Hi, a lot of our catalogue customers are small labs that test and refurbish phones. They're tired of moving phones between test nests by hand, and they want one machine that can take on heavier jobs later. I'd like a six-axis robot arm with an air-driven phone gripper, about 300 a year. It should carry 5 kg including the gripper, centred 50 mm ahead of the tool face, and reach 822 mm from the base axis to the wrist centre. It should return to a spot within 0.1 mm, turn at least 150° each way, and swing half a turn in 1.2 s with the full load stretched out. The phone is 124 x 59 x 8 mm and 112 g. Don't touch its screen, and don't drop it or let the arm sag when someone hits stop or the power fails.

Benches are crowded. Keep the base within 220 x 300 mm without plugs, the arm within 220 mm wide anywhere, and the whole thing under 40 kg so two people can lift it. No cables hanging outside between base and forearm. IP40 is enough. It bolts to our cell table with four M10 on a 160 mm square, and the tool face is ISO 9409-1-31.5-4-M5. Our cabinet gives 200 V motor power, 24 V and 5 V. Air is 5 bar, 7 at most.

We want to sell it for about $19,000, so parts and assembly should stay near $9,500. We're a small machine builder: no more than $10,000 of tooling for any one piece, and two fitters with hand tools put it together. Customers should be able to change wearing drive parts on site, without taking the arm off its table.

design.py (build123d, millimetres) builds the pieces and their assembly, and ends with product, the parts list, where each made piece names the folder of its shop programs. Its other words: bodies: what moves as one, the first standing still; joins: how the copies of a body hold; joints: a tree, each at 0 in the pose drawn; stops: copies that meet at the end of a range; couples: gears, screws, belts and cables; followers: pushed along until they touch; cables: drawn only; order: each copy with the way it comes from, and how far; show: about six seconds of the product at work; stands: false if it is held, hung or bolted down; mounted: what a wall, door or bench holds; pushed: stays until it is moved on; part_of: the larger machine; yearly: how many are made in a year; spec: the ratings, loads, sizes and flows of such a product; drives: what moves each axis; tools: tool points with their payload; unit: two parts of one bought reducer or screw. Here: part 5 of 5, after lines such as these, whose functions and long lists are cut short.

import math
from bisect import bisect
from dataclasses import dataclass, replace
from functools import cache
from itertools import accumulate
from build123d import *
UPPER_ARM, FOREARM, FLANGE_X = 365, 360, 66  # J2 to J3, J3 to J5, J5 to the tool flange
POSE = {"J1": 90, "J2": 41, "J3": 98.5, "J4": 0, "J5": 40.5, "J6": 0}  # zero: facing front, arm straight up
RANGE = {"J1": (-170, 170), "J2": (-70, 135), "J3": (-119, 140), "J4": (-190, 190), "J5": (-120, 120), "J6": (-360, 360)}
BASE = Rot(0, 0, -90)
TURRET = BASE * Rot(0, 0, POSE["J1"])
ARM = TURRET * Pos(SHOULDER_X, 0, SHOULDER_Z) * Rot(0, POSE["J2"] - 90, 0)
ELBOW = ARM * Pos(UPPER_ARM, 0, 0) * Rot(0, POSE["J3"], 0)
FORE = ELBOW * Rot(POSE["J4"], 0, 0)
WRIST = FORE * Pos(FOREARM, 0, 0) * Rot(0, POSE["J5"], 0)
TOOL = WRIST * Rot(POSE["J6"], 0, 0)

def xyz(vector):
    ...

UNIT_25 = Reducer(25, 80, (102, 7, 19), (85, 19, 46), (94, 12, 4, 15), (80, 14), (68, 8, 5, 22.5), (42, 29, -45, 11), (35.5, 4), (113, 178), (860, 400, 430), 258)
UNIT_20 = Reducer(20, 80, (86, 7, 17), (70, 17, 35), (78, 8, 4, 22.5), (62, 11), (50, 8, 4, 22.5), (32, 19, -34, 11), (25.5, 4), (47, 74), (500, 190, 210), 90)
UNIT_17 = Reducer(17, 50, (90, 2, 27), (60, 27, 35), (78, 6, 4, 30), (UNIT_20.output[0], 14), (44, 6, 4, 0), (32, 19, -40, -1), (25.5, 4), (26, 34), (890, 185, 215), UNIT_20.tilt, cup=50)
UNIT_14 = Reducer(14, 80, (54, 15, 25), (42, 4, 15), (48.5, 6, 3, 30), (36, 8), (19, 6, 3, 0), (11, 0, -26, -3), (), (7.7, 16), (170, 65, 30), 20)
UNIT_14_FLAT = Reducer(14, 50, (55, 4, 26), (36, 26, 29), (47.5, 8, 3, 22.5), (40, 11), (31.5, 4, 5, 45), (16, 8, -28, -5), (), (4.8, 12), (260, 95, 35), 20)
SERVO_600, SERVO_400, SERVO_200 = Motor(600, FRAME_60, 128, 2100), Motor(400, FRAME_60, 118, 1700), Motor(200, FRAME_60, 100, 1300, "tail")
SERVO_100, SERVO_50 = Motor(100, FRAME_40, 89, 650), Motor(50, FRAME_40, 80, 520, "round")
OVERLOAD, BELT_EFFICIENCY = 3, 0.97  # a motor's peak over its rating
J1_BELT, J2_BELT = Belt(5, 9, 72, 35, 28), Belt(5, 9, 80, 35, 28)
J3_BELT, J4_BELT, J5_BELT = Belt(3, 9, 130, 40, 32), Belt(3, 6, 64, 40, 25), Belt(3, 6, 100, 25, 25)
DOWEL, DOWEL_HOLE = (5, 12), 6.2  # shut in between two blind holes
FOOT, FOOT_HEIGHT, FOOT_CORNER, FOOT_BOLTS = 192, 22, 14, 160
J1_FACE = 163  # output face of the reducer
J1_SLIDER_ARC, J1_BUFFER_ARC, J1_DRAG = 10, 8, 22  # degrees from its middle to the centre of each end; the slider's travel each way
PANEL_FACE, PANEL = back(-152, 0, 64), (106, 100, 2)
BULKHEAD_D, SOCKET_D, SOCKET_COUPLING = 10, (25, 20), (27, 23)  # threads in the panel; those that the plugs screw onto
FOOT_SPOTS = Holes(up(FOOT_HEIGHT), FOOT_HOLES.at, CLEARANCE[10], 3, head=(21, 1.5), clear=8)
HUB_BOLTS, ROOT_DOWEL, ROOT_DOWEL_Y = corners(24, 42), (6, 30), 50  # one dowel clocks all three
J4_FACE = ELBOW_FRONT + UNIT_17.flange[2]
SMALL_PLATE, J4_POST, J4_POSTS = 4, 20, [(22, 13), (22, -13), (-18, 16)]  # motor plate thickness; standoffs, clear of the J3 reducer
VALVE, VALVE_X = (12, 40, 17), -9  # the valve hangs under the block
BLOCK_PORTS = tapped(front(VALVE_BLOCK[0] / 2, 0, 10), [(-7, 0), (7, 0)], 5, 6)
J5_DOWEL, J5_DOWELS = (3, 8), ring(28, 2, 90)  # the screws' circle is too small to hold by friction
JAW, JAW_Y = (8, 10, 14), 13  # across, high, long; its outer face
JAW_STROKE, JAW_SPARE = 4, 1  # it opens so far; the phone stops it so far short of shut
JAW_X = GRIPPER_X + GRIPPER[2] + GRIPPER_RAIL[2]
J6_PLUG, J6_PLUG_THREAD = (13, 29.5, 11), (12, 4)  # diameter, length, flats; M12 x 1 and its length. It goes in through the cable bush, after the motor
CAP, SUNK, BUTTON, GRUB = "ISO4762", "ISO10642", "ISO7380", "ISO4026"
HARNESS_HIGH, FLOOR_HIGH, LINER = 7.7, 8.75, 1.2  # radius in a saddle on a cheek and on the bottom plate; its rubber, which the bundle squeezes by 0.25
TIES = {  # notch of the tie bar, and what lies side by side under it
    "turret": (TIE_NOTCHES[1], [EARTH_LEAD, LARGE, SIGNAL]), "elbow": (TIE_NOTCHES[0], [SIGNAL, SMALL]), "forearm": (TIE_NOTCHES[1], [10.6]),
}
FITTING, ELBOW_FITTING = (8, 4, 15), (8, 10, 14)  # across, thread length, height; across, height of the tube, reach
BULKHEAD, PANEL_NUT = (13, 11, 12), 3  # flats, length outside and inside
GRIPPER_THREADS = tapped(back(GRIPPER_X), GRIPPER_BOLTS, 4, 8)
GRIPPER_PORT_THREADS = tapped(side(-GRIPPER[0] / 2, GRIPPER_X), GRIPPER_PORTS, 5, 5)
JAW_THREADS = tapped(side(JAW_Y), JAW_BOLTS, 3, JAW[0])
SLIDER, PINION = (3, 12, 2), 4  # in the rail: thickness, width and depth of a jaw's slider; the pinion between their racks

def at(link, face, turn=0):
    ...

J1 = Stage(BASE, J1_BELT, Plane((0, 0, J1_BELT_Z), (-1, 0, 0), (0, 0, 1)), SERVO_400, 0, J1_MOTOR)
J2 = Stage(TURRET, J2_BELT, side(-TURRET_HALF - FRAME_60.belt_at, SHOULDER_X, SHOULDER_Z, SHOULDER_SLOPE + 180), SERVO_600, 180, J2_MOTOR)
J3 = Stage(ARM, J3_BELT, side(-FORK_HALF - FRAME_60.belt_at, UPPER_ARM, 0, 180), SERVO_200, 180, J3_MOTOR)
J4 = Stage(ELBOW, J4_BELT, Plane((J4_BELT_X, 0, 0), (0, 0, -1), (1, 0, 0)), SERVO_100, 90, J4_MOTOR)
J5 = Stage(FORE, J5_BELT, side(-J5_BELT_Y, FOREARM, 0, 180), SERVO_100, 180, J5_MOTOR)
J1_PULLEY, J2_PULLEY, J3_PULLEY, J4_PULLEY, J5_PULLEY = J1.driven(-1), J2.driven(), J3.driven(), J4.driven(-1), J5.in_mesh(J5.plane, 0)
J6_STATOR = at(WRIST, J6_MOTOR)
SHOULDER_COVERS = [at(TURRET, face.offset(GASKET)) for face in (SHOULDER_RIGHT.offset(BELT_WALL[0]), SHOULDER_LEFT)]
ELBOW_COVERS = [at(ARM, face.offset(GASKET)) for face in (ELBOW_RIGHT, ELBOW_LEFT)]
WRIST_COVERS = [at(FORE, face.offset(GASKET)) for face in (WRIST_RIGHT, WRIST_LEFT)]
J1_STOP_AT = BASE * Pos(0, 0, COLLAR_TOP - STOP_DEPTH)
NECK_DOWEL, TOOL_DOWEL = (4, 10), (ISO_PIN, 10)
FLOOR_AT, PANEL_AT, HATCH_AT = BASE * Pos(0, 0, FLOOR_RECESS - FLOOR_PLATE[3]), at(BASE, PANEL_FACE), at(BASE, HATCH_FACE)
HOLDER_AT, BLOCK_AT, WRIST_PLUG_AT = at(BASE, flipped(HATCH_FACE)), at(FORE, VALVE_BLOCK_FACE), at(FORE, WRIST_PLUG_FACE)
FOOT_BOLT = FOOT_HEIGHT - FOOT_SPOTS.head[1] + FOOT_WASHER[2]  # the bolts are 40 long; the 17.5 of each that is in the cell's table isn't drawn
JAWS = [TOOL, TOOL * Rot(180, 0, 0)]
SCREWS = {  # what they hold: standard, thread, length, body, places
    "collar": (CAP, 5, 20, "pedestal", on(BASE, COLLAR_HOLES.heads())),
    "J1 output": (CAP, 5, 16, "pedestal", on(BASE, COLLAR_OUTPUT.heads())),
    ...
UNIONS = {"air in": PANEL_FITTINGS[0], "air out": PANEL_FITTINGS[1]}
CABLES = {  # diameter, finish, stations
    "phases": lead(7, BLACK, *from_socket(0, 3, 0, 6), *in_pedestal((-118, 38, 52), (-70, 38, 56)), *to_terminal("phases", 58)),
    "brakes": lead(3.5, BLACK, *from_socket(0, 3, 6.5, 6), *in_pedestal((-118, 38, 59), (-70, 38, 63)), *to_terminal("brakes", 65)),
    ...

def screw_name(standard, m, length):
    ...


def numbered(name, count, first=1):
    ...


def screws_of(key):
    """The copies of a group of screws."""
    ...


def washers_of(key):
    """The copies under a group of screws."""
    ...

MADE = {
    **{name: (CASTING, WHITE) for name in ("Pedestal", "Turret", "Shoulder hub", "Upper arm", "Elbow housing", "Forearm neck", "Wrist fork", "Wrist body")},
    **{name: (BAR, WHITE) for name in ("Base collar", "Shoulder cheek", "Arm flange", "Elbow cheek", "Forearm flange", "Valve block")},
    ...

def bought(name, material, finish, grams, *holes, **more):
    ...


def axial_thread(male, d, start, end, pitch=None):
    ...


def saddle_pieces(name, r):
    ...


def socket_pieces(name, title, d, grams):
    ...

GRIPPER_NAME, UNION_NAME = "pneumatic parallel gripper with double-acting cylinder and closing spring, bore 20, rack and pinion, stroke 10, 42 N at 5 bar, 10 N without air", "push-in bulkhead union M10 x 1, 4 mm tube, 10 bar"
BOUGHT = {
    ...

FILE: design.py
    "Board spacer": bought("spacer sleeve 3.2 x 6 x 3", "PA6", "white plastic", 0.1), "Board post": bought("spacer sleeve 3.2 x 6 x 7", "PA6", "white plastic", 0.2),
    "Cable bush": bought("cable grommet, open bush for a 19 hole", "PA6", "black plastic", 1),
    "Wrist plug": bought("in-line plug and socket, 12 contacts, 250 V 3 A, keyed and latched, with fixing hole", "PBT", "black plastic", 4),
    "J6 plug": bought("round motor plug with M12 x 1 screw sleeve, 12 contacts, 250 V 3 A, keyed, with moulded-on leads", "brass and PBT", "nickel", 12, threads=[axial_thread(True, J6_PLUG_THREAD[0], 0, -J6_PLUG_THREAD[1], 1)]),
    "Bond lug": bought("bare ring terminal 2.5 mm2, M4", "copper", "tin", 1.2),
    "Earth lug": bought("ring terminal M4, right-angled, 1.5 mm2, bare", "copper", "tin", 0.6),
    **saddle_pieces("Harness", HARNESS_HIGH), **saddle_pieces("Floor", FLOOR_HIGH),
    **{f"{link.capitalize()} tie": bought("cable tie 3.6 wide", "PA6", "black plastic", 0.3, flexible=True) for link in TIES},
    "Earth bar": bought("earth terminal bar with 6 spring clamps, 2.5 mm2, 24 A, two fixing holes", "brass", "tin", 45),
    "Air union": bought(UNION_NAME, "brass", "nickel", 14, threads=[axial_thread(True, BULKHEAD_D, 0, -PANEL[2] - BULKHEAD[2], 1)]),
    "Air union nut": bought(UNION_NAME, "brass", "nickel", 1.7, threads=[axial_thread(False, BULKHEAD_D, 0, PANEL_NUT, 1)]),
    "Blanking plug": bought("blanking plug for 4 mm push-in air fittings, 10 bar", "PBT", "black plastic", 0.6),
    **socket_pieces("Power socket", "circular panel socket, M25 x 1.5 in the panel, M27 coupling, 26 contacts and earth, 250 V 8 A, keyed", SOCKET_D[0], 45),
    **socket_pieces("Signal socket", "circular panel socket, M20 x 1.5 in the panel, M23 coupling, 19 contacts, 60 V 2 A, keyed", SOCKET_D[1], 30),
    "Cell holder": bought("battery holder 1 x 1/2 AA with leads", "PP", "black plastic", 6), "Cell": bought("primary lithium cell ER14250, 1/2 AA, 3.6 V 1.2 Ah", "steel", "#5a3c8c plastic", 9),
    "Valve": bought("pneumatic solenoid valve 5/2, spring return, 24 V 0.35 W, sub-base mounted with its gasket, 4 mm push-in supply and exhaust", "aluminium", "light grey plastic", 25),
    "Straight fitting": bought("push-in pneumatic fitting M5, 4 mm tube, straight, miniature, 10 bar", "brass", "brass", 4, threads=[axial_thread(True, 5, 0, -FITTING[1])]),
    "Elbow fitting": bought("push-in elbow M5, 4 mm tube, swivelling, miniature, 10 bar", "brass and PBT", "light grey plastic", 4, threads=[axial_thread(True, 5, 0, -FITTING[1])]),
    "Gripper body": bought(GRIPPER_NAME, "aluminium", "aluminium", 215, GRIPPER_THREADS, GRIPPER_PORT_THREADS), "Gripper rail": bought(GRIPPER_NAME, "stainless steel", "dark grey steel", 30),
    "Gripper jaw": bought(GRIPPER_NAME, "stainless steel", "dark grey steel", 9, JAW_THREADS), "Gripper pinion": bought(GRIPPER_NAME, "steel", "bright steel", 0.4),
    "Tube tie": bought("cable tie 3 wide", "PA6", "black plastic", 0.2, flexible=True),
    "Phone": bought("mobile phone 124 x 59 x 8", "aluminium and glass", "#55585c paint", 112, prop=True),
    "Foot washer": {"bought": "ISO7089 M10", "finish": "blackened steel"}, "Washer M3": {"bought": "ISO7089 M3"}, "Washer M4": {"bought": "ISO7089 M4"}, "Washer M5": {"bought": "ISO7089 M5"}, "Earth nut": {"bought": "ISO4032 M4"},
    "Slot washer": bought("hardened clamping washer M5, 5.3 x 12 x 2", "steel C45", "zinc steel", 1.4), "Pulley washer": bought("wide washer M3, 3.2 x 12 x 1", "steel", "zinc steel", 0.8),
    "Spring washer": bought("spring lock washer M4, DIN 127 B, 4.1 x 7.6 x 0.9", "spring steel", "zinc steel", 0.2),
    **{name: {"bought": f"ISO2338 {d}x{length}"} for name, (d, length) in (
        ("Collar dowel", DOWEL), ("Cheek dowel", DOWEL), ("Arm dowel", ROOT_DOWEL), ("Neck dowel", NECK_DOWEL), ("J5 dowel", J5_DOWEL), ("Tool dowel", TOOL_DOWEL))},
    **{screw_name(*group[:3]): {"bought": "{} M{}x{}".format(*group[:3]), "finish": "zinc steel" if group[:2] == (CAP, 5) else "blackened steel"} for group in SCREWS.values()},
    "Foot bolt": bought("socket head foot bolt M10, 40 long, drawn down to the table that it screws into", "steel", "zinc steel", 36, hosted=True, threads=[axial_thread(True, 10, 0, -FOOT_BOLT)]),
}


def one(*names, k=1):
    return [f"{name}-{k}" for name in names]


def two(*names):
    return one(*names) + one(*names, k=2)


def reducer(name, k=1):
    return one(*(f"{name} reducer {part}" for part in ("housing", "output", "input")), k=k)


def case(name, k=1):
    return one(*(f"{name} motor {part}" for part in ("stator", "brake", "encoder")), k=k)


# The phone is only clamped by the pads, and the tube ties hang on the two tubes; each is listed with the nearest link
BODIES = {
    "pedestal": ["Pedestal-1", "Base reducer output-1"], "J1 stop": ["J1 stop slider-1"],
    "turret": one("Turret", "Base sleeve", "Shoulder cheek", "Turret cap", "Trunnion", "Bearing 6808 inner ring", "Harness saddle", "Harness liner", "Tie bar", "Turret tie", "Bond lug", "Base reducer housing", "J2 belt")
              + two("Shoulder cover", "Shoulder gasket", "Cheek dowel") + ["Stop pin-1", "Stop buffer-1", "Base reducer output-2"] + case("J2"),
    "upper arm": one("Shoulder hub", "Bearing 6808 outer ring", "Arm flange", "Arm dowel", "Upper arm", "Elbow cheek", "J3 reducer output", "J3 belt") + two("Elbow cover", "Elbow gasket")
                 + one("Base reducer housing", "Trunnion", "Bearing 6808 inner ring", "Harness saddle", "Harness liner", "Bond lug", "Stop pin", "Stop buffer", k=2) + numbered("Cheek dowel", 2, 3) + case("J3"),
    "elbow": one("Elbow housing", "Elbow cap", "Elbow tie", "J4 motor plate", "J3 reducer housing", "J4 reducer housing", "J4 belt") + numbered("J4 standoff", len(J4_POSTS)) + ["Bearing 6808 outer ring-2", "Tie bar-2"] + case("Forearm"),
    "forearm": one("Forearm flange", "Forearm sleeve", "Forearm neck", "Wrist fork", "J5 motor plate", "Valve block", "Valve", "Valve board", "Wrist trunnion", "Cable bush", "Bearing 6805 inner ring", "J4 reducer output", "J5 reducer housing", "J5 belt")
               + two("Wrist cover", "Wrist gasket", "Straight fitting", "Board spacer", "Sleeve mouth") + numbered("Neck dowel", 3) + ["Tie bar-3"] + one("Forearm tie", "Wrist plug", "J5 stop pin", "J5 stop buffer", "Tube tie") + case("Forearm", 2),
    "wrist": one("Wrist body", "Wrist cap", "J6 plug", "Bearing 6805 outer ring", "J5 reducer output", "J6 reducer housing") + two("J5 dowel") + ["Tube tie-2"] + case("J6"),
    "flange": one("J6 reducer output", "Tool stem", "Tool dowel", "Clamp bar", "Gripper mount", "Gripper body", "Gripper rail", "Phone") + two("Elbow fitting"),
    "left jaw": one("Gripper jaw", "Finger", "Finger pad", "Pad facing"), "right jaw": one("Gripper jaw", "Finger", "Finger pad", "Pad facing", k=2), "pinion": ["Gripper pinion-1"],
    "J1 input": one("Base reducer input", "Hollow pulley 5M"), "J1 rotor": one("J1 motor rotor", "Large key", "Pulley 28 teeth"),
    "J2 input": one("Base reducer input", "Hollow pulley 5M", k=2), "J2 rotor": ["J2 motor rotor-1", "Large key-2", "Pulley 28 teeth-2"],
    "J3 input": one("J3 reducer input", "Hollow pulley 3M"), "J3 rotor": ["J3 motor rotor-1", "Large key-3", "Pulley 32 teeth-1"],
    "J4 input": ["J4 reducer input-1", "Hollow pulley 3M-2"], "J4 rotor": one("Forearm motor rotor", "Small key", "Pulley 25 teeth"),
    "J5 input": one("J5 reducer input", "Short key", "Recessed pulley 25 teeth"), "J5 rotor": one("Forearm motor rotor", "Small key", "Pulley 25 teeth", k=2),
    "J6 rotor": ["J6 motor rotor-1", "J6 reducer input-1", "Small key-3"],
}


def way(frame, x=0, y=0, z=0):
    return xyz((frame * Pos(x, y, z)).position - frame.position)


def hinge(name, parent, child, frame, **axis):
    limits = {"range": [end - POSE[name] for end in RANGE[name]]} if name in RANGE else {}
    return {"name": name, "type": "hinge", "on": parent, "moves": child, "at": xyz(frame.position), "axis": way(frame, **axis), **limits}


def shaft(name, parent, frame, **axis):
    return hinge(name, parent, name, frame, **axis)


def gearing(follower, joint, ratio, unit):
    """A turning housing goes with the input, a turning output against it."""
    return {"follows": follower, "drive": joint, "ratio": ratio, "between": [unit[2], unit[0 if ratio > 0 else 1]], "unit": True}


def belted(joint, *pulleys):
    return {"follows": f"{joint} rotor", "drive": f"{joint} input", "between": list(pulleys), "belt": f"{joint} belt-1"}


def drive(joint, motor, torque, unit, ratio, speed, belt=None, k=1):
    """The lesser of what the motor gives through its gearing and what the reducer bears."""
    torque *= ratio * unit.efficiency * (BELT_EFFICIENCY * belt.driven / belt.driver if belt else 1)
    rated, peak = (math.floor(10 * min(pair)) / 10 for pair in zip((torque, OVERLOAD * torque), unit.torque))
    return {"joint": joint, "by": one(f"{motor} motor stator", f"{motor} motor rotor", k=k), "rated": rated, "peak": peak, "speed": speed, "brake": True}


def put(copies, frame=None, travel=60, **heading):
    return {"put": [copies] if isinstance(copies, str) else copies, **({"from": way(frame, **heading), "travel": travel} if frame else {})}


def group(name, *steps):
    return {"group": name, "steps": [step for entry in steps for step in (entry if isinstance(entry, list) else [entry])]}


def with_washers(key):
    """Each screw of a group comes with its washer on it."""
    return [group(f"{key} screw {k}", put(screw), put(washer, place, 30, z=-1)) for k, (screw, washer, place) in enumerate(zip(screws_of(key), washers_of(key), SCREWS[key][4]), 1)]


def screw_in(key, travel=150, part=slice(None)):
    place = SCREWS[key][4][part][0]
    if washers_of(key):
        return [step for pair in with_washers(key) for step in (pair, put(f"@{pair['group']}", place, travel, z=1))]
    return put(screws_of(key)[part], place, travel, z=1)


def screw_in_pocket(key, link):
    """Each goes in from the side, then along its axis, and is tightened with an offset head on the torque wrench."""
    sides = [math.copysign(60, (link.inverse() * place).position.Y) for place in SCREWS[key][4]]
    return [step for pair, y in zip(with_washers(key), sides) for step in (pair, {"put": [f"@{pair['group']}"], "path": [way(link, x=SCREWS[key][2] - 0.5), way(link, y=y)]})]


def stop_in(joint, name, k, link):
    """The buffer is bonded on first, and goes in through the pin's seat."""
    return [group(f"{joint} stop", put(f"{name} pin-{k}"), put(f"{name} buffer-{k}", link, y=-1)), put(f"@{joint} stop", link, y=1)]


def pulley_on(pulley, set_screw, place):
    return [put(pulley, place, 40, z=1), screw_in(set_screw, 30)]


def covers_on(name, places, key):
    half = len(SCREWS[key][4]) // 2
    return [step for k, place in enumerate(places) for step in (
        put(f"{name} gasket-{k + 1}", place, z=1), put(f"{name} cover-{k + 1}", place, z=1), screw_in(key, 60, slice(k * half, (k + 1) * half)))]


def belt_on(joint):
    return {"put": [f"{joint} belt-1"], "in_place": "threaded"}


def tie_on(*copies):
    return {"put": list(copies), "in_place": "tied"}


def bearing(size, k):
    return one(f"Bearing {size} outer ring", f"Bearing {size} inner ring", k=k)


ORDER = group(
    "robot",
    put("Pedestal-1"), put("Collar dowel-1", BASE, z=1), put("Base collar-1", BASE, z=1), screw_in("collar"),
    put(two("J1 stop buffer"), BASE, z=1), put("J1 stop slider-1", BASE, z=1), put("Felt ring-1", BASE, z=1),
    put("Earth lug-2", BASE, 200, z=-1), screw_in("pedestal earth", 200),
    put(numbered("J1 standoff", 4), BASE, 200, z=-1), screw_in("J1 posts"),
    group("J1 reducer", put(reducer("Base")), put("Base sleeve-1", BASE, 80, z=1), screw_in("base sleeve")),
    group("turret", put("Turret-1"), put("@J1 reducer", BASE, 80, z=-1), screw_in("J1 flange"), put(two("Cheek dowel"), TURRET, y=-1)),
    put("@turret", BASE, 120, z=1), screw_in("J1 output", 200), put("Hollow pulley 5M-1", BASE, 200, z=-1), screw_in("J1 pulley", 200),
    group("J1 drive", put(case("J1") + ["J1 motor rotor-1"]), put("J1 motor plate-1", BASE, z=1), put("Large key-1", J1.driver, 30, x=1), screw_in("J1 motor"),
          pulley_on("Pulley 28 teeth-1", "J1 driver", J1.driver), belt_on("J1")),
    put("@J1 drive", BASE, 200, z=-1), screw_in("J1 plate", 200),
    group("hub", put("Shoulder hub-1"), put(reducer("Base", 2), ARM, 80, y=-1), screw_in("J2 flange"), put(bearing(6808, 1), ARM, y=1)),
    put("@hub", TURRET, 200, y=-1), put("Trunnion-1", TURRET, y=1), screw_in("J2 trunnion"), stop_in("J2", "Stop", 1, TURRET), screw_in("J2 stop"),
    group("J2 drive", put("Shoulder cheek-1"), put(case("J2") + ["J2 motor rotor-1"], TURRET, y=1), put("Large key-2", J2.driver, 30, x=1), screw_in("J2 motor"), pulley_on("Pulley 28 teeth-2", "J2 driver", J2.driver)),
    put("@J2 drive", TURRET, 200, y=-1), screw_in("shoulder cheek"), screw_in("J2 output"), put("Hollow pulley 5M-2", TURRET, y=-1), screw_in("J2 pulley"), belt_on("J2"),
    group("arm flange", put("Arm flange-1"), put("Arm dowel-1", ARM, x=1)), put("@arm flange", ARM, x=1), screw_in("arm flange"),
    put("Upper arm-1", ARM, 120, x=1), screw_in_pocket("upper arm", ARM), put(numbered("Cheek dowel", 2, 3), ARM, y=-1),
    group("J4 reducer", put(reducer("J4")), put("Hollow pulley 3M-2", ELBOW, x=-1), screw_in("J4 pulley"), put(numbered("J4 standoff", len(J4_POSTS)), ELBOW, x=-1)),
    group("J4 drive", put(case("Forearm") + ["Forearm motor rotor-1"]), put("J4 motor plate-1", ELBOW, x=1), put("Small key-1", J4.driver, 30, x=1), screw_in("J4 motor"), pulley_on("Pulley 25 teeth-1", "J4 driver", J4.driver), belt_on("J4")),
    group("elbow", put("Elbow housing-1"), put(reducer("J3"), ELBOW, y=-1), screw_in("J3 flange"), put(bearing(6808, 2), ELBOW, y=1), put("@J4 reducer", ELBOW, 80, x=1), screw_in("J4 flange"),
          {"put": ["@J4 drive"], "path": [way(ELBOW, x=-40), way(ELBOW, z=-1.3), way(ELBOW, x=-80)]}, screw_in("J4 plate")),
    put("@elbow", ARM, 200, y=-1), put("Trunnion-2", ARM, y=1), screw_in("J3 trunnion"), stop_in("J3", "Stop", 2, ARM), screw_in("J3 stop"),
    group("J3 drive", put("Elbow cheek-1"), put(case("J3") + ["J3 motor rotor-1"], ARM, y=1), put("Large key-3", J3.driver, 30, x=1), screw_in("J3 motor"), pulley_on("Pulley 32 teeth-1", "J3 driver", J3.driver)),
    put("@J3 drive", ARM, 200, y=-1), screw_in("elbow cheek"), screw_in("J3 output"), put("Hollow pulley 3M-1", ARM, y=-1), screw_in("J3 pulley"), belt_on("J3"),
    put("Forearm flange-1", FORE, x=1), screw_in("J4 output"), group("J4 sleeve", put("Forearm sleeve-1"), put("Sleeve mouth-1", FORE, x=1)),
    put("@J4 sleeve", FORE, 100, x=1), put("Sleeve mouth-2", FORE, 100, x=-1), put("Neck dowel-3", FORE, x=1),
    group("wrist body", put("Wrist body-1"), put(bearing(6805, 1), WRIST, y=1), put(two("J5 dowel"), WRIST, y=-1)),
    group("J5 reducer", put(reducer("J5")), put("Short key-1", J5_PULLEY, 30, x=1)),
    group("J5 drive", put(case("Forearm", 2) + ["Forearm motor rotor-2"]), put("J5 motor plate-1", FORE, y=-1), put("Small key-2", J5.driver, 30, x=1), screw_in("J5 motor"), pulley_on("Pulley 25 teeth-2", "J5 driver", J5.driver),
          belt_on("J5"), {"put": ["Recessed pulley 25 teeth-1"], "path": [way(FORE, x=-10), way(FORE, y=-30)]}),
    group("J6 motor", put(case("J6") + ["J6 motor rotor-1"]), put("Small key-3", J6_STATOR, 30, x=1)),

    group("valve block", put("Valve block-1"), put("Valve-1", FORE, z=-1), screw_in("valve"), put(two("Straight fitting"), FORE, x=1)),
    group("wrist", put("Wrist fork-1"), put(two("Neck dowel"), FORE, x=-1), put("@wrist body", FORE, 120, x=1), put("@J5 reducer", FORE, y=-1), screw_in("J5 flange"), screw_in("J5 output"),
          stop_in("J5", "J5 stop", 1, FORE), put("Wrist trunnion-1", FORE, y=1), screw_in("J5 trunnion"), put("Cable bush-1", FORE, y=1), put("@J6 motor", WRIST, 160, x=-1), screw_in("J6 motor"), put(reducer("J6"), WRIST, x=1), screw_in("J6 flange"), screw_in("J6 input"),
          put("Wrist cap-1", WRIST, 120, x=-1), screw_in("wrist cap"), put("J6 plug-1", FORE, y=1), put("Wrist plug-1", FORE, y=1), screw_in("wrist plug"),
          put("@J5 drive", FORE, 140, y=-1), screw_in("J5 pulley"), screw_in("J5 plate"), put("@valve block", FORE, z=1), screw_in("valve block"),
          put(two("Board spacer"), FORE, y=1), put("Valve board-1", FORE, y=1), screw_in("valve board")),
    group("forearm", put("Forearm neck-1"), put("Tie bar-3", FORE, x=1), screw_in("forearm bar"), tie_on("Forearm tie-1"), put("@wrist", FORE, x=1), screw_in("fork")),
    put("@forearm", FORE, x=1), screw_in_pocket("neck", FORE),
    put(one("Harness saddle", "Harness liner"), TURRET, y=1), screw_in("shoulder saddle"), put(one("Harness saddle", "Harness liner", k=2), ARM, y=1), screw_in("elbow saddle"),
    put("Tie bar-1", TURRET, x=-1), screw_in("turret bar"), tie_on("Turret tie-1"), put("Tie bar-2", ELBOW, x=-1), screw_in("elbow bar"), tie_on("Elbow tie-1"),
    put("Bond lug-1", TURRET, x=-1), screw_in("turret earth"), put("Bond lug-2", ARM, y=1), screw_in("arm earth"),
    group("panel", put("Connector panel-1"), put(numbered("Air union", 4) + one("Power socket", "Signal socket"), PANEL_AT, z=1),
          put(numbered("Air union nut", 4) + one("Power socket nut", "Signal socket nut"), PANEL_AT, z=-1), screw_in("panel earth"), *(put(copy, PANEL_AT, z=-1) for copy in ("Earth lug-1", "Spring washer-6", "Earth nut-1")),
          put(two("Blanking plug"), PANEL_AT, z=-1)),
    put("@panel", PANEL_AT, z=1), screw_in("panel"),
    group("hatch", put("Battery hatch-1"), put("Cell holder-1", HOLDER_AT, z=1), screw_in("holder"), put("Cell-1", HOLDER_AT, z=1)),
    put("@hatch", HATCH_AT, z=1), screw_in("hatch"),
    group("floor", put("Bottom plate-1"), put(numbered("Board post", len(screws_of("base boards"))), BASE, z=1), put(one("Backup board", "Power board"), BASE, z=1), screw_in("base boards"),
          put("Earth bar-1", BASE, z=1), screw_in("earth bar"), put(one("Floor saddle", "Floor liner"), BASE, z=1), screw_in("floor saddle")),
    put("@floor", BASE, z=-1), screw_in("bottom plate"),
    covers_on("Shoulder", SHOULDER_COVERS, "shoulder covers"), covers_on("Elbow", ELBOW_COVERS, "elbow covers"), covers_on("Wrist", WRIST_COVERS, "wrist covers"),
    put("Turret cap-1", TURRET, x=-1), screw_in("turret cap"), put("Elbow cap-1", ELBOW, x=-1), screw_in("elbow cap"),
    group("stem", put("Tool stem-1"), put("Tool dowel-1", TOOL, x=-1)), put("@stem", TOOL, x=1), screw_in("stem"),
    *[group(f"{hand} finger", put(f"Finger-{k + 1}"), put(f"Finger pad-{k + 1}", TOOL, x=1), screw_in(f"{hand} pad"), put(f"Pad facing-{k + 1}", JAWS[k], 20, y=-1)) for k, hand in enumerate(("left", "right"))],
    group("gripper", put(one("Gripper body", "Gripper rail", "Gripper pinion") + two("Gripper jaw")), put("Gripper mount-1", TOOL, x=-1), screw_in("gripper"), put("Elbow fitting-1", TOOL, y=-1), put("Elbow fitting-2", TOOL, y=-1),
          put("@left finger", TOOL, y=1), screw_in("left finger"), put("@right finger", TOOL, y=-1), screw_in("right finger")),
    put("@gripper", TOOL, x=1), put("Clamp bar-1", TOOL, z=1), screw_in("clamp bar"), put("Phone-1", TOOL, x=1), tie_on(*two("Tube tie")),
    [{"put": [copy], "path": [[0, 0, 45], way(BASE, y=2 * FOOT_SPOTS.at[k][1])]} for k in range(4) for copy in (f"Foot washer-{k + 1}", f"Foot bolt-{k + 1}")],
)["steps"]

product = {
    "name": "Six-axis articulated arm with phone gripper",
    "yearly": 300,
    "pieces": {**{name: {"folder": name.lower().replace(" ", "_"), "material": material, "finish": finish} for name, (material, finish) in MADE.items()}, **BOUGHT},
    "bodies": {body: copies + [copy for key, held in SCREWS.items() if held[3] == body for copy in screws_of(key) + washers_of(key)] for body, copies in BODIES.items()},
    "joins": [
        ["Tool dowel-1", "Tool stem-1", "press"], *[[dowel, "Wrist body-1", "press"] for dowel in two("J5 dowel")],
        # These m6 pins are only a drive fit in their H7 holes, and the floors of the holes keep them in
        ["Collar dowel-1", "Pedestal-1", "press"], ["Arm dowel-1", "Arm flange-1", "press"], ["Neck dowel-3", "Forearm flange-1", "press"],
        *[[pin, "Wrist fork-1", "press"] for pin in two("Neck dowel") + ["J5 stop pin-1"]],
        *[[dowel, "Turret-1" if k < 2 else "Upper arm-1", "press"] for k, dowel in enumerate(numbered("Cheek dowel", 4))],
        ["Bearing 6808 outer ring-1", "Shoulder hub-1", "press"], ["Bearing 6808 outer ring-2", "Elbow housing-1", "press"],
        ["Bearing 6805 outer ring-1", "Wrist body-1", "press"],
        # glue: retaining compound, of a grade that lets go under a puller on the bearings; contact adhesive on rubber
        *[[f"Bearing 6808 inner ring-{k}", f"Trunnion-{k}", "glue"] for k in (1, 2)], ["Bearing 6805 inner ring-1", "Wrist trunnion-1", "glue"],
        ["Forearm sleeve-1", "Forearm flange-1", "glue"], *[[buffer, "Base collar-1", "glue"] for buffer in two("J1 stop buffer")], *[[f"Pad facing-{k}", f"Finger pad-{k}", "glue"] for k in (1, 2)],
        *[[f"Stop buffer-{k}", f"Stop pin-{k}", "glue"] for k in (1, 2)], ["J5 stop buffer-1", "J5 stop pin-1", "glue"],
        ["Cell-1", "Cell holder-1", "snap"], ["Cable bush-1", "Wrist trunnion-1", "press"], *[[mouth, "Forearm sleeve-1", "snap"] for mouth in two("Sleeve mouth")],
        *[[plug, f"Air union-{k}", "press"] for k, plug in enumerate(two("Blanking plug"), len(UNIONS) + 1)],  # the union's collet grips it like a tube
        *[[f"{link.capitalize()} tie-1", f"Tie bar-{k}", "tie"] for k, link in enumerate(TIES, 1)],
    ],
    "joints": [
        hinge("J1", "pedestal", "turret", BASE * Pos(0, 0, J1_FACE), z=1), hinge("J2", "turret", "upper arm", ARM, y=1),
        hinge("J3", "upper arm", "elbow", ELBOW, y=1), hinge("J4", "elbow", "forearm", ELBOW * Pos(J4_FACE, 0), x=1), hinge("J5", "forearm", "wrist", WRIST, y=1),
        hinge("J6", "wrist", "flange", WRIST * Pos(FLANGE_X, 0), x=1),
        *[{"name": f"{hand} jaw", "type": "slide", "on": "flange", "moves": f"{hand} jaw", "at": xyz((jaw * Pos(JAW_X, JAW_Y)).position), "axis": way(jaw, y=1), "range": [0, JAW_STROKE]} for hand, jaw in zip(("left", "right"), JAWS)],
        shaft("J1 input", "pedestal", J1_PULLEY, z=-1), shaft("J1 rotor", "pedestal", J1.rotor, z=1), shaft("J2 input", "turret", J2_PULLEY, z=-1), shaft("J2 rotor", "turret", J2.rotor, z=-1),
        shaft("J3 input", "upper arm", J3_PULLEY, z=-1), shaft("J3 rotor", "upper arm", J3.rotor, z=-1),
        shaft("J4 input", "elbow", J4_PULLEY, z=-1), shaft("J4 rotor", "elbow", J4.rotor, z=1), shaft("J5 input", "forearm", J5_PULLEY, z=-1), shaft("J5 rotor", "forearm", J5.rotor, z=-1),
        shaft("J6 rotor", "wrist", J6_STATOR, z=1), shaft("pinion", "flange", TOOL * Pos(JAW_X - SLIDER[2], 0), x=1),
        {**shaft("J1 stop", "pedestal", J1_STOP_AT, z=1), "range": [-J1_DRAG, J1_DRAG]},
    ],
    "stops": [{"joint": "J1 stop", "at": way * J1_DRAG, "between": ["J1 stop slider-1", buffer]} for way, buffer in zip((1, -1), two("J1 stop buffer"))],
    "followers": [{"joint": "J1 stop", "between": ["J1 stop slider-1", "Turret-1"], "pushed": True}],
    "couples": [
        gearing("J1 input", "J1", UNIT_25.ratio + 1, reducer("Base")), belted("J1", "Pulley 28 teeth-1", "Hollow pulley 5M-1"),
        gearing("J2 input", "J2", UNIT_25.ratio + 1, reducer("Base", 2)), belted("J2", "Pulley 28 teeth-2", "Hollow pulley 5M-2"),
        gearing("J3 input", "J3", UNIT_20.ratio + 1, reducer("J3")), belted("J3", "Pulley 32 teeth-1", "Hollow pulley 3M-1"),
        gearing("J4 input", "J4", -UNIT_17.ratio, reducer("J4")), belted("J4", "Pulley 25 teeth-1", "Hollow pulley 3M-2"),
        gearing("J5 input", "J5", -UNIT_14.ratio, reducer("J5")), belted("J5", "Pulley 25 teeth-2", "Recessed pulley 25 teeth-1"),
        gearing("J6 rotor", "J6", -UNIT_14_FLAT.ratio, reducer("J6")),
        {"follows": "pinion", "drive": "left jaw", "ratio": -math.degrees(2 / PINION), "between": ["Gripper pinion-1", "Gripper jaw-1"], "unit": True},
        {"follows": "right jaw", "drive": "pinion", "ratio": -math.radians(PINION / 2), "between": ["Gripper jaw-2", "Gripper pinion-1"], "unit": True},
    ],
    # Weight and centrifugal force tilt the J1 bearing. The controller knows the load, and slows J1 as the arm reaches out: to 240 degrees a second and 1100 a second squared with 5 kg at full reach.
    # The worst tilt is then 237 N m of the bearing's 258.
    "drives": [
        drive("J1", "J1", SERVO_400.torque, UNIT_25, UNIT_25.ratio + 1, 295, J1_BELT), drive("J2", "J2", SERVO_600.torque, UNIT_25, UNIT_25.ratio + 1, 270, J2_BELT),
        drive("J3", "J3", SERVO_200.torque, UNIT_20, UNIT_20.ratio + 1, 295, J3_BELT),
        drive("J4", "Forearm", SERVO_100.torque, UNIT_17, UNIT_17.ratio, 410, J4_BELT), drive("J5", "Forearm", SERVO_100.torque, UNIT_14, UNIT_14.ratio, 410, J5_BELT, k=2),
        drive("J6", "J6", SERVO_50.torque, UNIT_14_FLAT, UNIT_14_FLAT.ratio, 660),
        {"joint": "left jaw", "by": ["Gripper body-1", "Gripper jaw-1"], "rated": 42, "peak": 50, "speed": 80},
    ],
    "tools": [{"on": "J6 reducer output-1", "at": xyz((TOOL * Pos(FLANGE_X + 50, 0)).position), "payload_kg": 5}],
    # Rails, all from the controller's cabinet through the two sockets. Each contact has one wire, which runs to a board on the bottom plate; there each line has a keyed plug of its own.
    #   200 V three-phase from six servo drives, power socket, 8 A a contact, by "phases" to the power board and by each motor's "power" line. Peak: J1 7.5 A, J2 8 A, J3 4.5 A, J4 and J5 3 A, J6 2 A.
    #   24 V 2 A for the six brakes, by "brakes" and the same lines. Each has a contact and an output of its own, so that the cabinet's release button opens one at a time:
    #   18 phases, 6 brakes and 2 returns take the 26 contacts. The stop button has the drives slow the arm to rest and hold it.
    #   A timed safety relay opens the brake contactor after 0.8 s and takes torque off all drives at 1 s.
    #   5 V 0.6 A and a serial pair for each encoder, signal socket, by "signals" to the backup board and by the "encoder" lines. 24 V 0.1 A and one output for the valve board, likewise, by "tool".
    #   3.6 V 0.2 mA from the cell through the backup board's fuse and diode to the fifth core of each encoder line. With 2 returns and the cell's voltage, these take 18 of the 19 contacts.
    # Earth: from the power socket to the earth bar, and from there one lead each to the power board, the panel, the pedestal, the turret and the upper arm. No clamp or screw holds two.
    # Every link carries a motor, whose earth core earths it; the pieces of a link are bolted together on bare faces.
    # Air at 5 bar: "air in" and "air out" to the valve, "open" and "close" on to the gripper. Without current the valve feeds "close", so a stop drops nothing; without air the gripper's spring holds the phone. The upper two unions are spare, and are plugged from inside.
    # Rubber-lined saddles grip the bundle on the bottom plate and on both cheeks, and each line is clamped or tied to the link that it ends in, ahead of its plug.
    # Between them its loose cores twist and slide: J1 has a slack turn in the pedestal, J3 and J4 a coil in the neck. The plugs of boards and of the motors J1 to J5 aren't drawn
    # The two outer tubes allow about half a turn of J6 each way, and the controller holds it to that while this gripper is on; J6's range is the bare arm's
    "cables": [{"d": d, "finish": finish, "through": [[body, xyz(place), xyz(heading)] for body, place, heading in route]} for d, finish, route in CABLES.values()],
    "order": ORDER,
    "show": [
        {"move": {"J2": -25, "J3": -10, "J5": 35}, "seconds": 0.8},
        {"move": {"J1": -175, "J2": -10, "J3": 0, "J5": 10, "J6": 90}, "seconds": 1.4},
        {"move": {"J3": -15, "J4": 90, "J5": -45, "J6": 180}, "seconds": 1.1},
        {"move": {"J2": 10, "J3": 0, "J4": 0, "J5": -10, "J6": 90}, "seconds": 1.1},
        {"move": {"left jaw": JAW_STROKE}, "seconds": 0.25}, {"move": {"left jaw": 0}, "seconds": 0.25},
        {"move": {"J1": 0, "J2": 0, "J5": 0, "J6": 0}, "seconds": 1.4},
    ],
    "stands": False,
    "part_of": "robot cell",  # which has the table, the controller and the guards
    "mounted": ["Pedestal-1"],
    "spec": {
        "grams": 34640,
        "volts": 200, "ip": 40,
        "loads": [{"on": "J6 reducer output-1", "newtons": 100, "way": [0, 0, -1]}, {"in": "Valve block-1", "bar": 7}],  # the payload at 2 g; the highest supply
        "mates": [["Pedestal-1", f"holes {FOOT_BOLTS}"], ["J6 reducer output-1", f"PCD {UNIT_14_FLAT.output_bolts[0]}"]],
        "flows": [{"of": "air", "bar": 5, "bore": 2, "in": xyz((BLOCK_AT * Pos(VALVE_X, y, 1)).position), "out": xyz((at(BLOCK_AT, BLOCK_PORTS.face) * Pos(y, 0, FITTING[2] - 2)).position)} for y, _ in BLOCK_PORTS.at],
    },
}
